Hand-over note, after the visit to a toolroom distributor.

They want a key-operated 5C collet chuck with a plain back. Their customers are small job shops that own 5C collets but can't run a drawbar through the spindle of every lathe and grinder. They expect 3,000 a year.

It must fit:
- back plates for plain chucks of size 125, DIN 6350: 95 mm spigot, recess 4.5 mm deep, three M8 bolts on a 108 mm circle
- standard 5C collets: 83.3 mm long, body 31.75 mm, head 37.3 mm with 10 degrees a side, tail thread 1.238 inch x 20 right hand, keyway 3.2 mm wide and 25.4 mm long from the tail, its floor 14.4 mm from the axis
- 3/8 inch square chuck keys; we supply one.

Targets:
- An operator puts 14 N m on such a key. That must pull the collet with at least 6.5 kN, and the grip must stay when the key is out.
- Freeing a collet completely takes at most 45 turns of the key, and the spindle never needs more than 120 degrees of turning to bring the key's place to the top.
- 27 mm bar passes right through.
- A ground bar runs true within 0.02 mm at the nose. Speeds go up to 5,000 rpm.
- At most 120 mm long without collet, 55 mm across at the front end for tool access, and 5 kg. Nothing stands out past the 125 mm rim.
- The key must not stay in the chuck when let go, whichever way it points.
- 300 clampings a day, in coolant, chips and grinding dust. One oiling a shift is accepted.
- Works cost under 220 euros, key included.

The maker is a mid-sized workholding firm with grinding, heat treatment, broaching, milling, turning, cold heading, welding and a drop forge. Its suppliers cover castings, sintered parts, springs, plating, rubber and standard parts.

# The design

**What the hand gives and the collet takes**

The seat closes the collet by 2 × tan 10° = 0.35 mm for each millimetre of draw. The last millimetre grips; the rest of the thread only brings the collet in. There are three load cases: 14 N m on the key, 5,000 rpm with the key out, and the push that frees the collet. Because 27 mm bar must pass, whatever pulls the collet has to surround its tail.

**A ring turned by a radial key**

A threaded ring round the tail draws the collet in by 1.27 mm a turn. Freeing a collet takes about 12.7 mm, or 10 ring turns. A worm at 30:1 would need 300 key turns. Bevel gears at 4:1 need 40, and at 5:1 they would need 50, over the limit of 45.

The pull sets the lower end. The key's 14 N m becomes 56 N m at the ring. Friction at the ring's rim takes 0.12 × 1.65 kN × 40 mm = 8 N m, and I allow as much again for teeth and journals, which leaves 40. The thread resists with an arm of 15.3 × (0.013 + 0.12/cos 30°) = 2.3 mm, and the thrust face with 0.12 × 19.3 = 2.3 mm. The pull is then 40/4.63 = 8.6 kN in molybdenum disulphide grease. A ratio of 3:1 would give 6.5 kN, with no margin.

The thrust face is a raised land only 44 mm across. If the whole 80 mm face bore, its arm would grow to 3.6 mm and the pull would drop to 6.8 kN. The land carries 8,600 N on 688 mm², or 12.5 MPa. The thread's lead angle of 0.75 degrees is far below the friction angle, so the grip stays when the key is out.

One pinion would do the work, but could need 180 degrees of spindle turning. Two opposite ones need 90 at most, and they balance each other.

**Keeping the pull inside one piece**

The ring is pulled forward, so it bears on a floor in the front body, which also carries the collet seat. The force closes through nose, collet, thread and ring. If the joint lay between that floor and the seat instead, the full pull would cross it at every clamping. As built, that pull never reaches the three M6 screws. The push that frees a stuck collet does: at most about 40/4.7 = 8.5 kN, or 2.8 kN a screw, against some 9 kN of preload.

**Where to split the body**

The pinion bores are 25 mm across. Splitting behind them, 9 mm from the back, would keep them whole, but would leave 2.7 mm of steel under the screw heads. Restoring the thickness moves everything 12.5 mm forward: 119.7 mm long and at least 0.7 kg heavier, past 5 kg. Splitting ahead of them, at 34 mm, puts the joint within 1 mm of the bolt heads' seats.

So the joint runs through the pinion axes, 21.5 mm from the back. The bores are ground with the halves screwed together, and the halves stay a pair. A 94 mm spigot, 0.02 mm tight, centres them. The dowel sits in a radial slot, so it fixes the angle without fighting the spigot.

**Bodies: weight, reach and truth**

A plain 125 mm cylinder of this length with a 33 mm bore weighs 9.6 kg. The body therefore steps down to an 88 mm collar and a nose tapering from 58 to 50 mm, which also lets tools in.

Both halves are forged in 42CrMo4. Bar for the front half alone would weigh 8.3 kg, nearly twice the finished chuck, and nearly three quarters of it would become chips. Forging also gives the rear half its grease pocket, with 7 degrees of draft. The front half is hardened at nose, bore and thrust floor; its threads stay soft. The rear half is quenched and tempered. The seat is ground last, from the recess, with the halves joined.

**Teeth without gear machines**

The gears have 10 and 40 teeth of module 2, 12 mm long. Forging the teeth to size needs dies and a coining press. Ball-milling each gap on a machining centre needs neither, and costs about an hour a chuck by estimate. It asks for full-radius roots and room for the cutter to run out. The teeth are hardened and tumbled but not ground, so 0.2 mm of backlash is taken off the ring's teeth.

The ring is 42CrMo4. The pinion is 20MnCr5, case-hardened. Its 24.96 mm head is larger than its teeth, so it slides in from the rim after the body is closed.

**Holding the pinions at speed**

At 5,000 rpm a pinion of about 80 g, centred 45 mm out, pulls outward with 0.08 × 524² × 0.045 = 1 kN. A 3.4 mm pin lies across a groove in its head, supported on both sides of the bore. Over the 11.9 mm span the bending stress is 1,000 × 11.9/8/3.86 = 385 MPa, well inside the 900 MPa or so at which steel at 35 HRC yields. The pins are cold-formed with an M6 head.

**Stopping the collet from turning**

A guide pin with a 3 mm wide tip enters the keyway. It goes in from outside, under an M10 set screw, so a sheared one is changed without opening the chuck.

**A key that leaves**

The key has a C45 shank with a 9.5 mm square and a mild steel bar, 150 mm long, which asks about 100 N of each hand. A spring stands 6 mm past the tip. At about 0.6 N/mm it still pushes with 3.6 N as the tip leaves the socket, against 1.8 N of weight.

**Grease and bought parts**

A flush grease nipple in the collar feeds the thrust land through two crossing holes; two flutes across the ring's journal lead on to the pinions. The second hole opens wholly within the land, 0.5 mm inside its edge; across the edge, the grease would escape into the gap beside the land. Molybdenum disulphide grease is pumped in once a shift with the collet slack, when the ring has 0.1 mm of float. The gun needs a pointed nozzle, at most 13 mm thick to clear the rim. Nipple, dowel, screws and bolts are bought to standard.

**Order of assembly**

1. Press the grease nipple into the front body and lay in the greased ring, teeth to the rear.
2. Press the dowel into the rear body, enter it in its slot, seat the spigot and tighten the three screws.
3. Slide in the pinions and screw in their retaining pins.
4. Drop in the guide pin, wind in a collet to line it up, and lock the set screw.
5. Add the mounting bolts, and pack the assembled key with the chuck.

**Check against the brief**

- Back plate: met; recess 95 × 4.5 mm, M8 on 108 mm, bolts standing out 10.1 mm.
- Collets: met; guide bore 0.015 mm over the collet's body, thread 0.2 mm over. The keyway is nearly used up: a fully drawn collet needs 24.7 of its 25.4 mm.
- 3/8 inch keys: met. With plain 0.5 mm corner radii the 9.6 mm square socket would take keys only up to 13.1 mm across the corners. Ours has 12.8, but a key with sharp corners has 13.5 and wouldn't enter, so the broach relieves the socket's corners to 13.7 mm. That leaves 2.3 mm of wall inside the retaining groove. Taken as a plain tube, it bears 14,000 × 9.15/7,550 = 17 MPa at 14 N m; four times that in the corners is still far under the core's 350 MPa or so in shear.
- Pull of 6.5 kN: to be tested; estimated at 8.6 kN greased, and rated at 7.6. With oil alone (friction 0.15) it would fall to about 6.3 kN and miss, so regreasing matters, and the collar has a grease nipple instead of an oiler. Even with friction at 0.15 everywhere but on the thrust land, the pull is then (56 − 19.8)/(2.85 + 2.32) = 7.0 kN. That is only 8% to spare, on a guessed loss in teeth and journals, so whether one filling of molybdenum disulphide grease lasts a shift in coolant has to be tested by measuring the pull at its end.
- Grip with the key out: met; 0.75 degrees of lead against 6.8 of friction angle.
- Key turns: met, about 40 of 45. Spindle turning: met, 90 of 120 degrees.
- 27 mm bar: met; the chuck's own narrowest place is at the guide pin's tip, 14.6 mm from the axis, against the bar's 13.5.
- Run-out of 0.02 mm: to be tested.
- 5,000 rpm: the pins hold by calculation; balance is to be tested.
- Length 107.2 mm of 120, front end 50 mm of 55, mass 4.45 kg of 5: met.
- Nothing past the rim: met, but barely; the edges of the pinions' heads stay about 0.1 mm inside it, play included; the tolerances must stay within that.
- Key thrown out: not met yet by estimate, because a tilted key rubs in its socket: level, with 4 mm still in, by about 0.15 × 49 = 7 N against 6 N of spring. The spring has to be made stronger, and the key then tested. Customers' own keys without a spring may stay in; the buyer has to be asked about them.
- 300 clampings a day in coolant and dust: to be tested. There are no seals, only close fits and grease.
- Cost: not costed; it has to be worked out against the 220 euros before release. Forged bodies, unground teeth and standard bought parts serve it; the hour of tooth milling works against it. At 3,000 a year it also needs 3,000 machine hours, which the maker has to confirm.
- Overload: the key's bar starts to bend near 27 N m, while the ring's teeth may mark from about 25, so the bar warns too late. It has to be thinner: at 7 mm it would bend near 18 N m.

design.py (build123d, millimetres) builds the pieces and their assembly, and ends with product, the parts list, where each made piece names the folder of its shop programs. Its other words: bodies: what moves as one, the first standing still; joins: how the copies of a body hold; joints: a tree, each at 0 in the pose drawn; stops: copies that meet at the end of a range; couples: gears, screws, belts and cables; order: each copy with the way it comes from, and how far; show: about six seconds of the product at work; stands: false if it is held, hung or bolted down; mounted: what a wall, door or bench holds; comes_out: pulls right out; beside: lies by the product; hosted: borne by the machine named in part_of; part_of: the larger machine; yearly: how many are made in a year; spec: the ratings, loads, sizes and flows of such a product; fills: oil, gas, sand, potting or vacuum in a vessel, not drawn.

FILE: design.py
"""Plain-back 5C collet chuck: a key turns a bevel pinion, and the ring gear's thread draws the collet into the nose."""
from math import acos, atan2, cos, degrees, hypot, pi, radians, sin, tan

from build123d import *


# Bodies and ring gear: z runs from the mounting face to the nose, x along the pinions.
BODY_D, BODY_L, LENGTH = 125, 43.4, 107.2
# The halves are a matched pair: rim, recess, collet seat and pinion bores are ground with them screwed together.
SEAM = 21.5  # they meet in the plane of the pinions' axes; ground over, the joint is a hairline
EDGE, BREAK, CORNER_R = 0.7, 0.4, 0.5  # chamfers, and inside corners
RECESS_D, RECESS_DEPTH = 95, 4.5  # plain chuck 125, DIN 6350
BOLT_CIRCLE, BOLTS = 108, 3  # the same standard, for M8
PAD_D, RELIEF_D, RELIEF, UNDERCUT_W = 83.5, 94.5, 0.5, 1.5
REAR_BORE = 33
SPIGOT_D, SPIGOT_TIGHT, SPIGOT_UNDERCUT_W, HUB_END = 94, 0.02, 1.7, 27.5  # a mallet fit
POCKET_D, HUB_D, POCKET_FLOOR, POCKET_R, POCKET_DRAFT = 84, 47, 12, 4, 7  # forged grease pocket
NOSE_D, FRONT_EDGE = 50, 1
NOSE_ROOT_D, COLLAR_D, COLLAR_END, NOSE_FILLET, COLLAR_FILLET = 58, 88, 59.5, 3, 1
SPIGOT_FLOOR, JOURNAL_START, RING_FLOOR = 28.5, 34.8, 40  # the ring runs on its rim ahead of the teeth

# 5C spindle
GUIDE_D, MOUTH_D, SEAT_ANGLE = 31.75, 37, 10
THREAD_D, THREAD_PITCH, THREAD_LEAD_IN = 31.45, 1.27, 0.3  # 1.238 inch x 20, right hand
GUIDE_PLAY, THREAD_PLAY = 0.015, 0.2  # over the collet's standard sizes
CLEAR_D, GUIDE_END, GUIDE_LEAD_IN = 33, 70, 2  # relieved between seat and guide land
SEAT_SLOPE = tan(radians(SEAT_ANGLE))
SEAT_START = LENGTH - (MOUTH_D - CLEAR_D) / 2 / SEAT_SLOPE

# Holes on the bolt circle; angles count from the first pinion
BOLT_ANGLE, BOLT_D, BOLT_L, BOLT_HOLE = 30, 8, 45, 9
BOLT_CBORE, BOLT_SINK = 14, 8.5
SCREW_ANGLE, SCREW_D, SCREW_CBORE, SCREW_SINK = 90, 6, 10.5, 6.3
SCREW_L, SCREW_PITCH, SCREW_HOLE, SCREW_TAPPED, SCREW_DRILLED = 25, 1, 6.6, 13, 16
FIXTURE_ANGLE, FIXTURE_D, FIXTURE_CSK = 18, 6.5, 7.7
FIXTURE_DEPTH = 12  # for the driving pins of the grinding fixture
DOWEL_ANGLE, DOWEL_D, DOWEL_CSK, DOWEL_SINK = 240, 6, 7.7, 3
DOWEL_L, DOWEL_LEAD = 30, 1.2
DOWEL_SLOT_L, DOWEL_SLOT_W, DOWEL_SLOT_DEPTH = 6.5, 6.02, 12.5  # radial, so that only the spigot centres the halves
REAM_STOCK, DRILL_POINT = 0.2, 118
PRESS = 0.02  # seats of dowel, grease nipple and key bar are this much under

# Straight bevel gears, 4:1, with a long-addendum pinion and full-radius roots
MODULE, PINION_TEETH, RING_TEETH, PRESSURE_ANGLE = 2, 10, 40, 20
BACKLASH = 0.2  # off the ring's teeth
PINION_ADDENDUM, RING_ADDENDUM, SHIFT, FLANK_DEPTH = 1.35, 0.5, 0.35, 1.15  # in modules
TOE, HEEL = 28, MODULE * RING_TEETH / 2  # ends of the teeth, from the chuck's axis
OVERRUN = 1.2  # of the gaps past these ends
RATIO = RING_TEETH / PINION_TEETH
PINION_CONE = degrees(atan2(PINION_TEETH, RING_TEETH))
CONE_DISTANCE = hypot(HEEL, HEEL / RATIO)
PINION_TIP_SLOPE = tan(radians(PINION_CONE) + atan2(PINION_ADDENDUM * MODULE, CONE_DISTANCE))
RING_TIP_SLOPE = tan(radians(PINION_CONE) - atan2(RING_ADDENDUM * MODULE, CONE_DISTANCE))

# Ring gear
RING_PLAY, RING_FLOAT = 0.08, 0.1
RING_R, RING_BACK = HEEL - RING_PLAY / 2, HUB_END + RING_FLOAT
RING_HUB_D, RUNOUT_FLOOR, RUNOUT_R = 46, 31.5, 0.8
THRUST_D = 44  # the pull bears on a raised land close round the thread, where friction has a short arm

# Pinion: its z is the distance from the chuck's axis
PINION_BORE, PILOT_BORE, PLAY, MOUTH_EDGE = 25, 6, 0.04, 0.7
PINION_TOP, CROWN_D, CROWN_DROP, CENTRE_HOLE = 61.5, 18, 0.5, 2
SQUARE, SQUARE_CSK, PINION_POSE = 9.6, 14, 15  # for a 3/8 inch (9.53) square chuck key
SQUARE_DEPTH, SQUARE_DRILL, SQUARE_DRILLED = 11, 9.8, 15
SQUARE_CORNERS, SQUARE_CORNER_R = 13.7, 0.3  # relieved for keys with sharp corners, 13.5 across
PILOT_END, HUB_FLAT, HUB_FLAT_D, SHOULDER, SHOULDER_D = 17, 23, 14, 23.6, 10
TEETH_D, NECK_D, HEAD_START, GROOVE_D, GROOVE_W, GROOVE_R = 24.7, 13, 44, 18.3, 3.6, 1.5

# Retaining pin: it lies across the pinion's groove
RETAINER_X, RETAINER_Y, RETAINER_D, RETAINER_PITCH, RETAINER_SINK, RETAINER_CSK = 55, -11, 6, 1, 2.5, 7.3
RETAINER_L, RETAINER_HEAD, RETAINER_EDGE, RETAINER_SHANK, RETAINER_HOLE = 31, 5, 0.6, 3.4, 3.5
RETAINER_COLLAR_D, RETAINER_SEAT, RETAINER_TAPPED = 4.8, 10.5, 9
TIP_HOLE, TIP_DRILLED = 3.6, 13.5  # in the front body
SLOT_W, SLOT_DEPTH = 1.2, 1.5  # for a screwdriver

# Guide pin, set screw and grease nipple: radial in the collar, measured from the chuck's axis
CROSS_Z, NIPPLE_ANGLE, GUIDE_PIN_ANGLE = 50, 90, 270
KEY_W, KEY_L, KEY_TIP, KEY_ROOT = 3, 4, 14.6, 16.5  # for the 5C keyway, 3.2 wide and an inch long at least
GUIDE_PIN_HOLE, GUIDE_PIN_PLAY, GUIDE_PIN_SEAT, GUIDE_PIN_HEAD_D, GUIDE_PIN_TOP = 6, 0.08, 24, 8, 33
GUIDE_PIN_CROWN = 1.5  # the screw rubs at half the radius of the seat, and so can't drag the pin round
SET_SCREW_D, SET_SCREW_PITCH, SET_SCREW_L, SET_SCREW_TAPPED = 10, 1.5, 10, 14
NIPPLE_D, NIPPLE_L, NIPPLE_SINK, NIPPLE_DRILLED = 6, 6, 0.5, 7
WELL_D, WELL_DEPTH, FEED_D, FEED_AT = 4, 24.5, 3, 20  # the feed opens wholly within the thrust land
FLUTE_D, FLUTE_AT = 4.8, 39.5  # grease flutes across the ring's journal, over the pinions

# T-key: its z runs from the tip. The spring stands out past the tip, and throws the key out when it is let go
SHANK_D, SHANK_L, DRIVE_SQUARE, DRIVE_L, DRIVE_D = 16, 90, 9.5, 12, 12.8
BAR_D, BAR_L, BAR_Z = 8, 150, 78  # knurled where it is pressed into the shank
SPRING_WIRE, SPRING_L, SPRING_SHOULDER, SPRING_SEAT_D, SPRING_SEAT_L = 1, 32, 26, 14.5, 3  # the end coil is sprung over its seat

# The user's standard 5C collet, started in the thread
COLLET_L, COLLET_HEAD_D, COLLET_DOME, COLLET_THREAD_L = 83.3, 37.3, 3, 18
COLLET_SIZE, COLLET_GRIP_L, COLLET_BORE = 16, 25.6, 27.2
COLLET_SLITS, COLLET_SLIT_W, COLLET_SLIT_L = 3, 1.2, 48
KEYWAY_W, KEYWAY_FLOOR, KEYWAY_L = 3.2, 14.4, 25.4
DRAW = 5 * THREAD_PITCH  # left to go until it is home
COLLET_Z = LENGTH + (COLLET_HEAD_D - MOUTH_D) / 2 / SEAT_SLOPE + COLLET_DOME - COLLET_L + DRAW

UP = (Align.CENTER, Align.CENTER, Align.MIN)
DOWN = (Align.CENTER, Align.CENTER, Align.MAX)


def on_circle(angle, count=BOLTS):
    return [(p.position.X, p.position.Y) for p in PolarLocations(BOLT_CIRCLE / 2, count, angle)]


def radial(angle, z):
    """A frame on the chuck's axis whose z points outward and whose x points to the nose."""
    return Rot(Z=angle) * Plane((0, 0, z), x_dir=(0, 0, 1), z_dir=(1, 0, 0)).location


BOLT_XY, SCREW_XY, FIXTURE_XY = on_circle(BOLT_ANGLE), on_circle(SCREW_ANGLE), on_circle(FIXTURE_ANGLE)
DOWEL_XY = on_circle(DOWEL_ANGLE, 1)
RETAINER_XY = [(RETAINER_X, RETAINER_Y), (-RETAINER_X, -RETAINER_Y)]
PINION_AXES = [radial(0, SEAM), radial(180, SEAM)]
NIPPLE_AXIS, GUIDE_PIN_AXIS = radial(NIPPLE_ANGLE, CROSS_Z), radial(GUIDE_PIN_ANGLE, CROSS_Z)


def from_rear(places, z=0):
    """Places on a face that looks to the rear."""
    return Locations(*[Location((x, y, z), (180, 0, 0)) for x, y in places])


def point_length(d):
    return d / 2 / tan(radians(DRILL_POINT / 2))


def corners(sketch, *places):
    return [v for v in sketch.vertices() if any(hypot(v.X - r, v.Y - z) < 0.001 for r, z in places)]


def blind_hole(d, depth):
    """The room of a drilled hole, with the drill's point."""
    with BuildPart(mode=Mode.PRIVATE) as hole:
        with BuildSketch(Plane.XZ):
            Polygon((0, 0), (0, -depth - point_length(d)), (d / 2, -depth), (d / 2, 0), align=None)
        revolve()
    return hole.part


def pinion_mouths(body):
    """The edges where the pinion bores meet the rim."""
    middles = [(edge, edge @ 0.5) for edge in body.edges()]
    return [edge for edge, p in middles
            if abs(hypot(p.X, p.Y) - BODY_D / 2) < 0.01 and abs(hypot(p.Y, p.Z - SEAM) - PINION_BORE / 2) < 0.01]


def gap_outline(cone, shift, thinning):
    """Involute flanks and root of one tooth gap on the back cone. The apex is the origin, the gear's axis is z."""
    alpha = radians(PRESSURE_ANGLE)
    pitch_r = CONE_DISTANCE * tan(radians(cone))
    base_r = pitch_r * cos(alpha)
    foot_r, top_r = max(base_r, pitch_r - FLANK_DEPTH * MODULE), pitch_r + (1.5 + shift) * MODULE
    width = MODULE * (pi / 2 - 2 * shift * tan(alpha)) + thinning
    flank, slopes = [], []
    for step in range(7):
        r = foot_r + (top_r - foot_r) * (step / 6) ** 2
        pressure = acos(base_r / r)
        turn = width / 2 / pitch_r + tan(pressure) - pressure - tan(alpha) + alpha
        flank.append((r * cos(turn) - pitch_r, r * sin(turn)))
        slopes.append(Vector(cos(turn + pressure), sin(turn + pressure)))
    with BuildLine(mode=Mode.PRIVATE) as outline:
        Spline(flank, tangents=[slopes[0], slopes[-1]])
        mirror(about=Plane.XZ)
        TangentArc(flank[0], (flank[0][0], -flank[0][1]), tangent=-slopes[0])
    return Rot(Y=cone) * Pos(Z=CONE_DISTANCE) * outline.wire()


def tooth_gap(cone, shift, thinning=0):
    """The gap tapers to the apex, and runs out past toe and heel."""
    outline = gap_outline(cone, shift, thinning)
    section = Face(Wire([*outline.edges(), Edge.make_line(outline @ 1, outline @ 0)]))
    with BuildPart(mode=Mode.PRIVATE) as gap:
        loft([section.scale(end / HEEL, about=(0, 0, 0)) for end in (TOE - OVERRUN, HEEL + OVERRUN)], ruled=True)
    return gap.part


def make_rear_body():
    rim, recess, bore, spigot = BODY_D / 2, RECESS_D / 2, REAR_BORE / 2, (SPIGOT_D + SPIGOT_TIGHT) / 2
    floor = RECESS_DEPTH + RELIEF
    draft = (HUB_END - POCKET_FLOOR) * tan(radians(POCKET_DRAFT))
    fixture_hole = blind_hole(FIXTURE_D, FIXTURE_DEPTH)
    with BuildPart() as body:
        with BuildSketch(Plane.XZ) as section:
            Polygon((bore, RECESS_DEPTH), (PAD_D / 2, RECESS_DEPTH), (PAD_D / 2 + RELIEF, floor),
                    (RELIEF_D / 2, floor), (RELIEF_D / 2, RECESS_DEPTH), (recess, RECESS_DEPTH),
                    (recess, 0), (rim, 0), (rim, SEAM), (spigot, SEAM), (spigot, HUB_END), (bore, HUB_END), align=None)
            chamfer(corners(section, (recess, 0), (rim, 0)), EDGE)
            chamfer(corners(section, (bore, RECESS_DEPTH), (bore, HUB_END), (spigot, HUB_END)), BREAK)
            # Grinding undercuts at recess and spigot
            with Locations((recess, RECESS_DEPTH - UNDERCUT_W)):
                Rectangle(RELIEF, UNDERCUT_W, align=Align.MIN, mode=Mode.SUBTRACT)
            with Locations((spigot - RELIEF, SEAM)):
                Rectangle(RELIEF, SPIGOT_UNDERCUT_W, align=Align.MIN, mode=Mode.SUBTRACT)
            pocket_floor = (HUB_D / 2 + draft, POCKET_FLOOR), (POCKET_D / 2 - draft, POCKET_FLOOR)
            Polygon(*pocket_floor, (POCKET_D / 2, HUB_END), (HUB_D / 2, HUB_END), align=None, mode=Mode.SUBTRACT)
            fillet(corners(section, *pocket_floor), POCKET_R)
        revolve()
        # Pinion seats: half a bore in the rim, a spot face and a pilot bore in the hub
        with Locations(*PINION_AXES):
            with Locations((0, 0, TOE)):
                Cylinder(PINION_BORE / 2, rim, align=UP, mode=Mode.SUBTRACT)
            with Locations((0, 0, HUB_FLAT)):
                Cylinder(HUB_FLAT_D / 2, rim, align=UP, mode=Mode.SUBTRACT)
            Cylinder(PILOT_BORE / 2, rim, align=UP, mode=Mode.SUBTRACT)
        chamfer(pinion_mouths(body), MOUTH_EDGE)
        with from_rear(BOLT_XY):
            CounterSinkHole(BOLT_HOLE / 2, BOLT_HOLE / 2 + BREAK, SEAM, 90)
        with from_rear(SCREW_XY):
            CounterSinkHole(SCREW_CBORE / 2, SCREW_CBORE / 2 + BREAK, SCREW_SINK, 90)
            Hole(SCREW_HOLE / 2)
        with from_rear(FIXTURE_XY):
            add(fixture_hole, mode=Mode.SUBTRACT)
            CounterSinkHole(FIXTURE_D / 2, FIXTURE_CSK / 2, FIXTURE_DEPTH, 90)
        with from_rear(DOWEL_XY):
            CounterSinkHole((DOWEL_D - PRESS) / 2, DOWEL_CSK / 2, SEAM, 90)
        with from_rear(RETAINER_XY):
            CounterSinkHole(RETAINER_D / 2, RETAINER_CSK / 2, RETAINER_TAPPED, 90)
            CounterBoreHole(RETAINER_HOLE / 2, (RETAINER_D - RETAINER_PITCH) / 2, RETAINER_SEAT)
    return body.part


def make_front_body():
    rim, collar, spigot, guide = BODY_D / 2, COLLAR_D / 2, SPIGOT_D / 2, (GUIDE_D + GUIDE_PLAY) / 2
    room = HEEL + RELIEF
    screw_hole, tip_hole = blind_hole(SCREW_D - SCREW_PITCH, SCREW_DRILLED), blind_hole(TIP_HOLE, TIP_DRILLED)
    well, feed = blind_hole(WELL_D, WELL_DEPTH), blind_hole(FEED_D, CROSS_Z - RING_FLOOR)
    with BuildPart() as body:
        with BuildSketch(Plane.XZ) as section:
            Polygon((spigot, SEAM), (rim, SEAM), (rim, BODY_L), (collar, BODY_L), (collar, COLLAR_END),
                    (NOSE_ROOT_D / 2, COLLAR_END), (NOSE_D / 2, LENGTH), (MOUTH_D / 2, LENGTH),
                    (CLEAR_D / 2, SEAT_START), (CLEAR_D / 2, GUIDE_END + GUIDE_LEAD_IN), (guide, GUIDE_END),
                    (guide, RING_FLOOR), (HEEL, RING_FLOOR), (HEEL, JOURNAL_START), (room, JOURNAL_START - 2 * RELIEF),
                    (room, SPIGOT_FLOOR), (spigot, SPIGOT_FLOOR), align=None)
            chamfer(corners(section, (rim, BODY_L), (collar, COLLAR_END), (NOSE_D / 2, LENGTH)), FRONT_EDGE)
            chamfer(corners(section, (spigot, SEAM), (room, SPIGOT_FLOOR), (guide, RING_FLOOR), (MOUTH_D / 2, LENGTH)), BREAK)
            fillet(corners(section, (NOSE_ROOT_D / 2, COLLAR_END)), NOSE_FILLET)
            fillet(corners(section, (collar, BODY_L)), COLLAR_FILLET)
            with Locations((spigot, SPIGOT_FLOOR - UNDERCUT_W), (HEEL, RING_FLOOR - UNDERCUT_W)):  # grinding undercuts
                Rectangle(RELIEF, UNDERCUT_W, align=Align.MIN, mode=Mode.SUBTRACT)
        revolve()
        with Locations(*PINION_AXES), Locations((0, 0, TOE)):
            Cylinder(PINION_BORE / 2, rim, align=UP, mode=Mode.SUBTRACT)
        chamfer(pinion_mouths(body), MOUTH_EDGE)
        with Locations((0, 0, BODY_L)), Locations(*BOLT_XY):
            CounterSinkHole(BOLT_CBORE / 2, BOLT_CBORE / 2 + BREAK, BOLT_SINK, 90)
            Hole(BOLT_HOLE / 2)
        with from_rear(SCREW_XY, SEAM):
            add(screw_hole, mode=Mode.SUBTRACT)
            CounterSinkHole(SCREW_D / 2, SCREW_D / 2 + BREAK, SCREW_TAPPED, 90)
        with BuildSketch(Plane.XY.offset(SEAM)), PolarLocations(BOLT_CIRCLE / 2, 1, DOWEL_ANGLE):
            SlotOverall(DOWEL_SLOT_L, DOWEL_SLOT_W)
        extrude(amount=DOWEL_SLOT_DEPTH, mode=Mode.SUBTRACT)
        chamfer(body.edges(Select.LAST).group_by(Axis.Z)[0], EDGE)
        with from_rear(RETAINER_XY, SEAM):
            add(tip_hole, mode=Mode.SUBTRACT)
        with Locations(GUIDE_PIN_AXIS * Pos(Z=collar)):
            CounterBoreHole(GUIDE_PIN_HOLE / 2, (SET_SCREW_D - SET_SCREW_PITCH) / 2, collar - GUIDE_PIN_SEAT, collar)
            CounterSinkHole(SET_SCREW_D / 2, SET_SCREW_D / 2 + BREAK, SET_SCREW_TAPPED, 90)
        # Grease runs from the nipple onto the thrust land, out along the ring's face, and through the flutes to teeth and pinions
        with Locations(NIPPLE_AXIS * Pos(Z=collar)):
            add(well, mode=Mode.SUBTRACT)
            Cylinder((NIPPLE_D - REAM_STOCK) / 2, NIPPLE_DRILLED, align=DOWN, mode=Mode.SUBTRACT)
            CounterSinkHole((NIPPLE_D - PRESS) / 2, NIPPLE_D / 2 + BREAK, NIPPLE_SINK + NIPPLE_L, 90)
        with from_rear([(0, FEED_AT)], RING_FLOOR):
            add(feed, mode=Mode.SUBTRACT)
        with Locations((0, 0, SEAM)), PolarLocations(FLUTE_AT, len(PINION_AXES)):
            Cylinder(FLUTE_D / 2, RING_FLOOR - SEAM, align=UP, mode=Mode.SUBTRACT)
    return body.part


def make_ring_gear():
    bore, hub, land, face = (THREAD_D + THREAD_PLAY) / 2, RING_HUB_D / 2, THRUST_D / 2, RING_FLOOR - RELIEF
    gap = tooth_gap(90 - PINION_CONE, -SHIFT, BACKLASH)
    with BuildPart() as gear:
        with BuildSketch(Plane.XZ) as section:
            Polygon((bore, RING_BACK), (hub, RING_BACK), (hub, RUNOUT_FLOOR), (TOE, RUNOUT_FLOOR),
                    (TOE, SEAM + TOE * RING_TIP_SLOPE), (RING_R, SEAM + RING_R * RING_TIP_SLOPE),
                    (RING_R, face), (land + RELIEF, face), (land, RING_FLOOR), (bore, RING_FLOOR), align=None)
            fillet(corners(section, (hub, RUNOUT_FLOOR), (TOE, RUNOUT_FLOOR)), RUNOUT_R)
            chamfer(corners(section, (bore, RING_BACK), (bore, RING_FLOOR)), THREAD_LEAD_IN)
            chamfer(corners(section, (RING_R, face)), BREAK)
        revolve()
        with Locations((0, 0, SEAM)), PolarLocations(0, RING_TEETH):
            add(gap, mode=Mode.SUBTRACT)
    return gear.part


def make_pinion():
    pilot, shoulder, tips, head = (PILOT_BORE - PLAY) / 2, SHOULDER_D / 2, TEETH_D / 2, (PINION_BORE - PLAY) / 2
    gap = tooth_gap(PINION_CONE, SHIFT)
    with BuildPart() as pinion:
        with BuildSketch(Plane.XZ) as section:
            Polygon((0, PILOT_END + CENTRE_HOLE / 2), (CENTRE_HOLE / 2, PILOT_END), (pilot, PILOT_END), (pilot, SHOULDER),
                    (shoulder, SHOULDER), (shoulder, TOE), (TOE * PINION_TIP_SLOPE, TOE), (tips, tips / PINION_TIP_SLOPE),
                    (tips, HEEL), (head, HEAD_START), (head, PINION_TOP - CROWN_DROP - BREAK),
                    (head - BREAK, PINION_TOP - CROWN_DROP), (CROWN_D / 2, PINION_TOP), (0, PINION_TOP), align=None)
            chamfer(corners(section, (pilot, PILOT_END)), BREAK)
            fillet(corners(section, (pilot, SHOULDER), (shoulder, TOE)), CORNER_R)
            with Locations((head, (HEEL + HEAD_START) / 2)):
                RectangleRounded(2 * head - NECK_D, HEAD_START - HEEL, GROOVE_R, mode=Mode.SUBTRACT)
            with Locations((head, RETAINER_X)):
                RectangleRounded(2 * head - GROOVE_D, GROOVE_W, GROOVE_R, mode=Mode.SUBTRACT)
        revolve()
        with PolarLocations(0, PINION_TEETH):
            add(gap, mode=Mode.SUBTRACT)
        # Key socket, with chip room under the square
        with Locations((0, 0, PINION_TOP)):
            CounterSinkHole(SQUARE_DRILL / 2, SQUARE_CSK / 2, SQUARE_DRILLED, 90)
        with BuildSketch(Plane.XY.offset(PINION_TOP)):
            Rectangle(SQUARE, SQUARE)
            with PolarLocations(SQUARE_CORNERS / 2 - SQUARE_CORNER_R, 4, 45):
                Circle(SQUARE_CORNER_R)
        extrude(amount=-SQUARE_DEPTH, mode=Mode.SUBTRACT)
        with Locations((0, 0, PINION_TOP - SQUARE_DRILLED)):
            Cone(0, SQUARE_DRILL / 2, point_length(SQUARE_DRILL), align=DOWN, mode=Mode.SUBTRACT)
    return pinion.part


def make_retaining_pin():
    """The slotted end is at z = 0. The collar under the thread is screwed tight on its seat."""
    with BuildPart() as pin:
        Cylinder(RETAINER_D / 2, RETAINER_HEAD, align=UP)
        chamfer(pin.edges().filter_by(GeomType.CIRCLE), RETAINER_EDGE)
        Cylinder(RETAINER_COLLAR_D / 2, RETAINER_SEAT - RETAINER_SINK, align=UP)
        Cylinder(RETAINER_SHANK / 2, RETAINER_L, align=UP)
        chamfer(pin.edges().sort_by(Axis.Z)[-1], BREAK)
        Box(RETAINER_D, SLOT_W, SLOT_DEPTH, align=UP, mode=Mode.SUBTRACT)
    return pin.part


def make_guide_pin():
    with BuildPart() as pin:
        with Locations((0, 0, GUIDE_PIN_TOP)):
            Cylinder(GUIDE_PIN_HEAD_D / 2, GUIDE_PIN_TOP - GUIDE_PIN_SEAT, align=DOWN)
            chamfer(pin.edges().sort_by(Axis.Z)[-1], GUIDE_PIN_CROWN)
            Cylinder((GUIDE_PIN_HOLE - GUIDE_PIN_PLAY) / 2, GUIDE_PIN_TOP - KEY_ROOT, align=DOWN)
            Cylinder(KEY_L / 2, GUIDE_PIN_TOP - KEY_TIP, align=DOWN)
            Box(GUIDE_PIN_HEAD_D, SLOT_W, SLOT_DEPTH, align=DOWN, mode=Mode.SUBTRACT)
        with Locations((0, 0, KEY_TIP)), GridLocations(0, KEY_W + GUIDE_PIN_HOLE, 1, 2):
            Box(GUIDE_PIN_HOLE, GUIDE_PIN_HOLE, KEY_ROOT - KEY_TIP, align=UP, mode=Mode.SUBTRACT)
    return pin.part


def make_key_shank():
    drive, seat, shank, step = DRIVE_D / 2, SPRING_SEAT_D / 2, SHANK_D / 2, SPRING_SHOULDER - SPRING_SEAT_L
    with BuildPart() as key:
        with BuildSketch(Plane.XZ) as section:
            Polygon((0, 0), (drive, 0), (drive, step - SPRING_SEAT_L), (seat, step), (seat, SPRING_SHOULDER),
                    (shank, SPRING_SHOULDER), (shank, SHANK_L), (0, SHANK_L), align=None)
            chamfer(corners(section, (drive, 0), (shank, SHANK_L)), FRONT_EDGE)
        revolve()
        with PolarLocations((DRIVE_SQUARE + SHANK_D) / 2, 4):
            Box(SHANK_D, SHANK_D, DRIVE_L, align=UP, mode=Mode.SUBTRACT)
        with Locations(radial(0, BAR_Z) * Pos(Z=shank)):
            CounterSinkHole((BAR_D - PRESS) / 2, BAR_D / 2 + BREAK, SHANK_D + 1, 90)
    return key.part


def make_key_bar():
    with BuildPart() as bar:
        Cylinder(BAR_D / 2, BAR_L)
        chamfer(bar.edges().filter_by(GeomType.CIRCLE), EDGE)
    return bar.part


def make_key_spring():
    with BuildPart() as spring:
        Cylinder(SHANK_D / 2, SPRING_L, align=UP)
        Hole(SHANK_D / 2 - SPRING_WIRE)
    return spring.part


def make_cap_screw(d, length, head_d, key):
    """ISO 4762"""
    with BuildPart() as screw:
        Cylinder(head_d / 2, d, align=UP)
        Cylinder(d / 2, length, align=DOWN)
        rims = screw.edges().filter_by(GeomType.CIRCLE).sort_by(Axis.Z)
        chamfer([rims[0], rims[-1]], d / 12)
        with BuildSketch(Plane.XY.offset(d)):
            RegularPolygon(key / 2, 6, major_radius=False)
        extrude(amount=-0.55 * d, mode=Mode.SUBTRACT)
    return screw.part


def make_mounting_bolt():
    return make_cap_screw(BOLT_D, BOLT_L, head_d=13, key=6)


def make_body_screw():
    return make_cap_screw(SCREW_D, SCREW_L, head_d=10, key=5)


def make_set_screw():
    """ISO 4026"""
    key, socket_depth = 5, 4
    with BuildPart() as screw:
        Cylinder(SET_SCREW_D / 2, SET_SCREW_L, align=DOWN)
        chamfer(screw.edges().filter_by(GeomType.CIRCLE), EDGE)
        with BuildSketch():
            RegularPolygon(key / 2, 6, major_radius=False)
        extrude(amount=-socket_depth, mode=Mode.SUBTRACT)
    return screw.part


def make_dowel():
    """ISO 8734: the end that is struck is at z = 0."""
    with BuildPart() as dowel:
        Cylinder(DOWEL_D / 2, DOWEL_L - DOWEL_LEAD, align=UP)
        fillet(dowel.edges().sort_by(Axis.Z)[0], CORNER_R)
        with Locations((0, 0, DOWEL_L)):
            Cone(DOWEL_D / 2, DOWEL_D / 2 - DOWEL_LEAD * tan(radians(15)), DOWEL_LEAD, align=DOWN)
    return dowel.part


def make_grease_nipple():
    """The gun's nozzle seats in a funnel, and a sprung ball shuts the hole under it."""
    ball_d, ball_depth, hole_d, funnel_d = 2.4, 2.2, 2, 3.6
    with BuildPart() as nipple:
        Cylinder(NIPPLE_D / 2, NIPPLE_L, align=DOWN)
        chamfer(nipple.edges().filter_by(GeomType.CIRCLE), BREAK)
        CounterSinkHole(hole_d / 2, funnel_d / 2, ball_depth, 90)
        with Locations((0, 0, -ball_depth)):
            Sphere(ball_d / 2)
    return nipple.part


def make_collet():
    shank, rim = GUIDE_D / 2, COLLET_L - COLLET_DOME
    with BuildPart() as collet:
        with BuildSketch(Plane.XZ) as section:
            Polygon((COLLET_BORE / 2, 0), (THREAD_D / 2, 0), (THREAD_D / 2, COLLET_THREAD_L), (shank, COLLET_THREAD_L),
                    (shank, rim - (COLLET_HEAD_D / 2 - shank) / SEAT_SLOPE), (COLLET_HEAD_D / 2, rim),
                    (COLLET_SIZE / 2, COLLET_L), (COLLET_SIZE / 2, COLLET_L - COLLET_GRIP_L),
                    (COLLET_BORE / 2, COLLET_L - COLLET_GRIP_L), align=None)
            chamfer(corners(section, (THREAD_D / 2, 0)), EDGE)
        revolve()
        with PolarLocations(KEYWAY_FLOOR, 1, GUIDE_PIN_ANGLE):
            Box(shank, KEYWAY_W, KEYWAY_L, align=(Align.MIN, Align.CENTER, Align.MIN), mode=Mode.SUBTRACT)
        with Locations((0, 0, COLLET_L)), PolarLocations(0, COLLET_SLITS, GUIDE_PIN_ANGLE + 180):
            Box(COLLET_HEAD_D, COLLET_SLIT_W, COLLET_SLIT_L, align=(Align.MIN, Align.CENTER, Align.MAX), mode=Mode.SUBTRACT)
    return collet.part


ROLL = 20
CHUCK = Location((0, 0, BODY_D / 2), (-90, 0, -ROLL))
BAR_LEAN = degrees(atan2(SHANK_D - BAR_D, BAR_L))
T_KEY = Location((-100, 215, SHANK_D / 2), (90, 0, BAR_LEAN))

if __name__ == "__main__":
    pinion, retainer, bolt, screw = make_pinion(), make_retaining_pin(), make_mounting_bolt(), make_body_screw()
    assembly = Compound(children=[
        CHUCK * make_rear_body(),  # Rear body-1
        CHUCK * make_front_body(),  # Front body-1
        CHUCK * Rot(Z=180 / RING_TEETH - PINION_POSE / RATIO) * make_ring_gear(),  # Ring gear-1
        *[CHUCK * axis * Rot(Z=PINION_POSE) * pinion for axis in PINION_AXES],  # Pinion
        *[CHUCK * Pos(x, y, RETAINER_SINK) * retainer for x, y in RETAINER_XY],  # Retaining pin
        *[CHUCK * place * screw for place in from_rear(SCREW_XY, SCREW_SINK)],  # Body screw
        *[CHUCK * Pos(x, y, BODY_L - BOLT_SINK) * bolt for x, y in BOLT_XY],  # Mounting bolt
        CHUCK * Pos(*DOWEL_XY[0], DOWEL_SINK) * make_dowel(),  # Dowel-1
        CHUCK * GUIDE_PIN_AXIS * make_guide_pin(),  # Guide pin-1
        CHUCK * GUIDE_PIN_AXIS * Pos(Z=GUIDE_PIN_TOP + SET_SCREW_L) * make_set_screw(),  # Set screw-1
        CHUCK * NIPPLE_AXIS * Pos(Z=COLLAR_D / 2 - NIPPLE_SINK) * make_grease_nipple(),  # Grease nipple-1
        CHUCK * Pos(Z=COLLET_Z) * make_collet(),  # Collet-1
        T_KEY * make_key_shank(),  # Key shank-1
        T_KEY * radial(0, BAR_Z) * make_key_bar(),  # Key bar-1
        T_KEY * Pos(Z=SPRING_SHOULDER - SPRING_L) * make_key_spring(),  # Key spring-1
    ])


def outward(angle):
    return [cos(radians(ROLL - angle)), 0, sin(radians(ROLL - angle))]


def on_axis(z):
    return [0, z, BODY_D / 2]


FRONT, REAR = [0, 1, 0], [0, -1, 0]
ENGAGED = RING_FLOOR - COLLET_Z - THREAD_PITCH  # the collet backs out this far to its last thread
KEY_PER_MM = 360 * RATIO / THREAD_PITCH  # degrees
KEY_TORQUE, PULL = 14, 7600  # N m at the key, N on the collet; teeth, thread and thrust land run in MoS2 grease, friction 0.12

product = {
    "name": "5C plain-back collet chuck, 125 mm",
    "yearly": 3000,
    "pieces": {
        "Rear body": {"folder": "rear_body", "material": "alloy steel 42CrMo4", "finish": "ground steel",
                      "threads": [{"male": False, "d": RETAINER_D, "pitch": RETAINER_PITCH,
                                   "from": [x, y, 0], "to": [x, y, RETAINER_TAPPED]} for x, y in RETAINER_XY]},
        "Front body": {"folder": "front_body", "material": "alloy steel 42CrMo4", "finish": "ground steel"},
        "Ring gear": {"folder": "ring_gear", "material": "alloy steel 42CrMo4", "finish": "ground steel",
                      "threads": [{"male": False, "d": THREAD_D + THREAD_PLAY, "pitch": THREAD_PITCH,
                                   "from": [0, 0, RING_BACK], "to": [0, 0, RING_FLOOR]}]},
        "Pinion": {"folder": "pinion", "material": "case-hardening steel 20MnCr5", "finish": "ground steel"},
        "Retaining pin": {"folder": "retaining_pin", "material": "bolt steel 23MnB4", "finish": "blackened steel",
                          "threads": [{"male": True, "d": RETAINER_D, "pitch": RETAINER_PITCH,
                                       "from": [0, 0, 0], "to": [0, 0, RETAINER_HEAD]}]},
        "Guide pin": {"folder": "guide_pin", "material": "alloy steel 42CrMo4", "finish": "steel"},
        "Key shank": {"folder": "key_shank", "material": "steel C45", "finish": "blackened steel"},
        "Key bar": {"folder": "key_bar", "material": "mild steel S235", "finish": "blackened steel"},
        "Key spring": {"folder": "key_spring", "material": "spring steel", "finish": "blackened steel"},
        "Body screw": {"bought": f"ISO4762 M{SCREW_D}x{SCREW_L}", "finish": "blackened steel"},
        "Mounting bolt": {"bought": f"ISO4762 M{BOLT_D}x{BOLT_L}", "finish": "blackened steel", "hosted": True},
        "Set screw": {"bought": f"ISO4026 M{SET_SCREW_D}x{SET_SCREW_L}", "finish": "blackened steel"},
        "Dowel": {"bought": f"hardened dowel pin {DOWEL_D} m6 x {DOWEL_L}, steel, ISO 8734",
                  "material": "hardened steel, 60 HRC", "finish": "ground steel", "grams": 6.66},
        "Grease nipple": {"bought": "press-in flush grease nipple 6 x 6, funnel mouth", "material": "steel", "finish": "steel", "grams": 1},
        "Collet": {"bought": f"5C collet, round {COLLET_SIZE}", "material": "spring steel", "finish": "steel", "grams": 205,
                   "threads": [{"male": True, "d": THREAD_D, "pitch": THREAD_PITCH,
                                "from": [0, 0, 0], "to": [0, 0, COLLET_THREAD_L]}]},
    },
    "bodies": {"body": ["Rear body-1", "Front body-1"], "pinion": ["Pinion-1"], "idler": ["Pinion-2"],
               "ring": ["Ring gear-1"], "collet": ["Collet-1"]},
    "joins": [["Rear body-1", "Front body-1", "press"], ["Dowel-1", "Rear body-1", "press"], ["Grease nipple-1", "Front body-1", "press"],
              ["Key bar-1", "Key shank-1", "press"], ["Key spring-1", "Key shank-1", "press"]],
    "fills": [{"in": "Rear body-1", "of": "molybdenum disulphide grease", "litres": 0.01}],
    "joints": [
        # From the last thread to the seat; with no collet in the thread the key turns without end
        {"name": "key", "type": "hinge", "on": "body", "moves": "pinion", "at": on_axis(SEAM), "axis": outward(180),
         "range": [-ENGAGED * KEY_PER_MM, DRAW * KEY_PER_MM]},
        {"name": "idler", "type": "hinge", "on": "body", "moves": "idler", "at": on_axis(SEAM), "axis": outward(0)},
        {"name": "ring", "type": "hinge", "on": "body", "moves": "ring", "at": on_axis(RING_FLOOR), "axis": FRONT},
        {"name": "draw", "type": "slide", "on": "body", "moves": "collet", "at": on_axis(CROSS_Z), "axis": REAR,
         "range": [COLLET_Z - LENGTH, DRAW], "comes_out": True},
    ],
    "couples": [
        {"follows": "ring", "drive": "key", "ratio": 1 / RATIO, "between": ["Ring gear-1", "Pinion-1"]},
        {"follows": "idler", "drive": "ring", "ratio": RATIO, "between": ["Pinion-2", "Ring gear-1"]},
        # Past its last thread the collet is pulled out by hand
        {"follows": "draw", "drive": "ring", "ratio": THREAD_PITCH / 360, "between": ["Collet-1", "Ring gear-1"]},
    ],
    "stops": [{"joint": "draw", "at": DRAW, "between": ["Collet-1", "Front body-1"]}],
    "order": [
        {"put": ["Front body-1"]},
        {"put": ["Grease nipple-1"], "from": outward(NIPPLE_ANGLE), "travel": 30},
        {"put": ["Ring gear-1"], "from": REAR, "travel": 30},  # greased all over, as are the pinions
        # The dowel finds its slot before the spigot bites. Blows on the slackened body screws part the halves again.
        {"group": "rear half", "steps": [{"put": ["Rear body-1"]}, {"put": ["Dowel-1"], "from": REAR, "travel": 40}]},
        {"put": ["@rear half"], "from": REAR, "travel": 30},
        {"put": ["Body screw-1", "Body screw-2", "Body screw-3"], "from": REAR, "travel": 40},
        {"put": ["Pinion-1"], "from": outward(0), "travel": 50},
        {"put": ["Pinion-2"], "from": outward(180), "travel": 50},
        # Retaining pins and set screw are seated with thread locker
        {"put": ["Retaining pin-1", "Retaining pin-2"], "from": REAR, "travel": 40},
        {"put": ["Guide pin-1"], "from": outward(GUIDE_PIN_ANGLE), "travel": 50},
        # The collet's keyway holds the guide pin in line while it is locked; the key winds it into the thread
        {"put": ["Collet-1"], "from": FRONT, "travel": 80},
        {"put": ["Set screw-1"], "from": outward(GUIDE_PIN_ANGLE), "travel": 35},
        {"put": ["Mounting bolt-1", "Mounting bolt-2", "Mounting bolt-3"], "from": FRONT, "travel": 60},
        {"group": "T-key", "steps": [{"put": ["Key shank-1"]}, {"put": ["Key bar-1"], "from": outward(ROLL - BAR_LEAN), "travel": 90},
                                     {"put": ["Key spring-1"], "from": FRONT, "travel": 35}]},
        {"put": ["@T-key"], "from": FRONT, "travel": 80},
    ],
    "show": [{"move": {"key": DRAW * KEY_PER_MM}, "seconds": 5},
             {"move": {"key": (DRAW - THREAD_PITCH) * KEY_PER_MM}, "seconds": 1.5}],
    "stands": False, "mounted": ["Rear body-1"], "part_of": "lathe", "beside": ["Key shank-1", "Key bar-1", "Key spring-1"],
    "spec": {
        "size": [BODY_D, None, BODY_D], "grams": 4450,
        "mates": [["Front body-1", "5C spindle"], ["Rear body-1", "plain chuck 125"]],
        "work": [{"drive": "key", "by": "hand", "out": "draw", "travel": ENGAGED + DRAW,
                  "newtons": PULL, "rated": 1000 * KEY_TORQUE}],
        "loads": [{"joint": "key", "newton_metres": KEY_TORQUE}],
    },
}
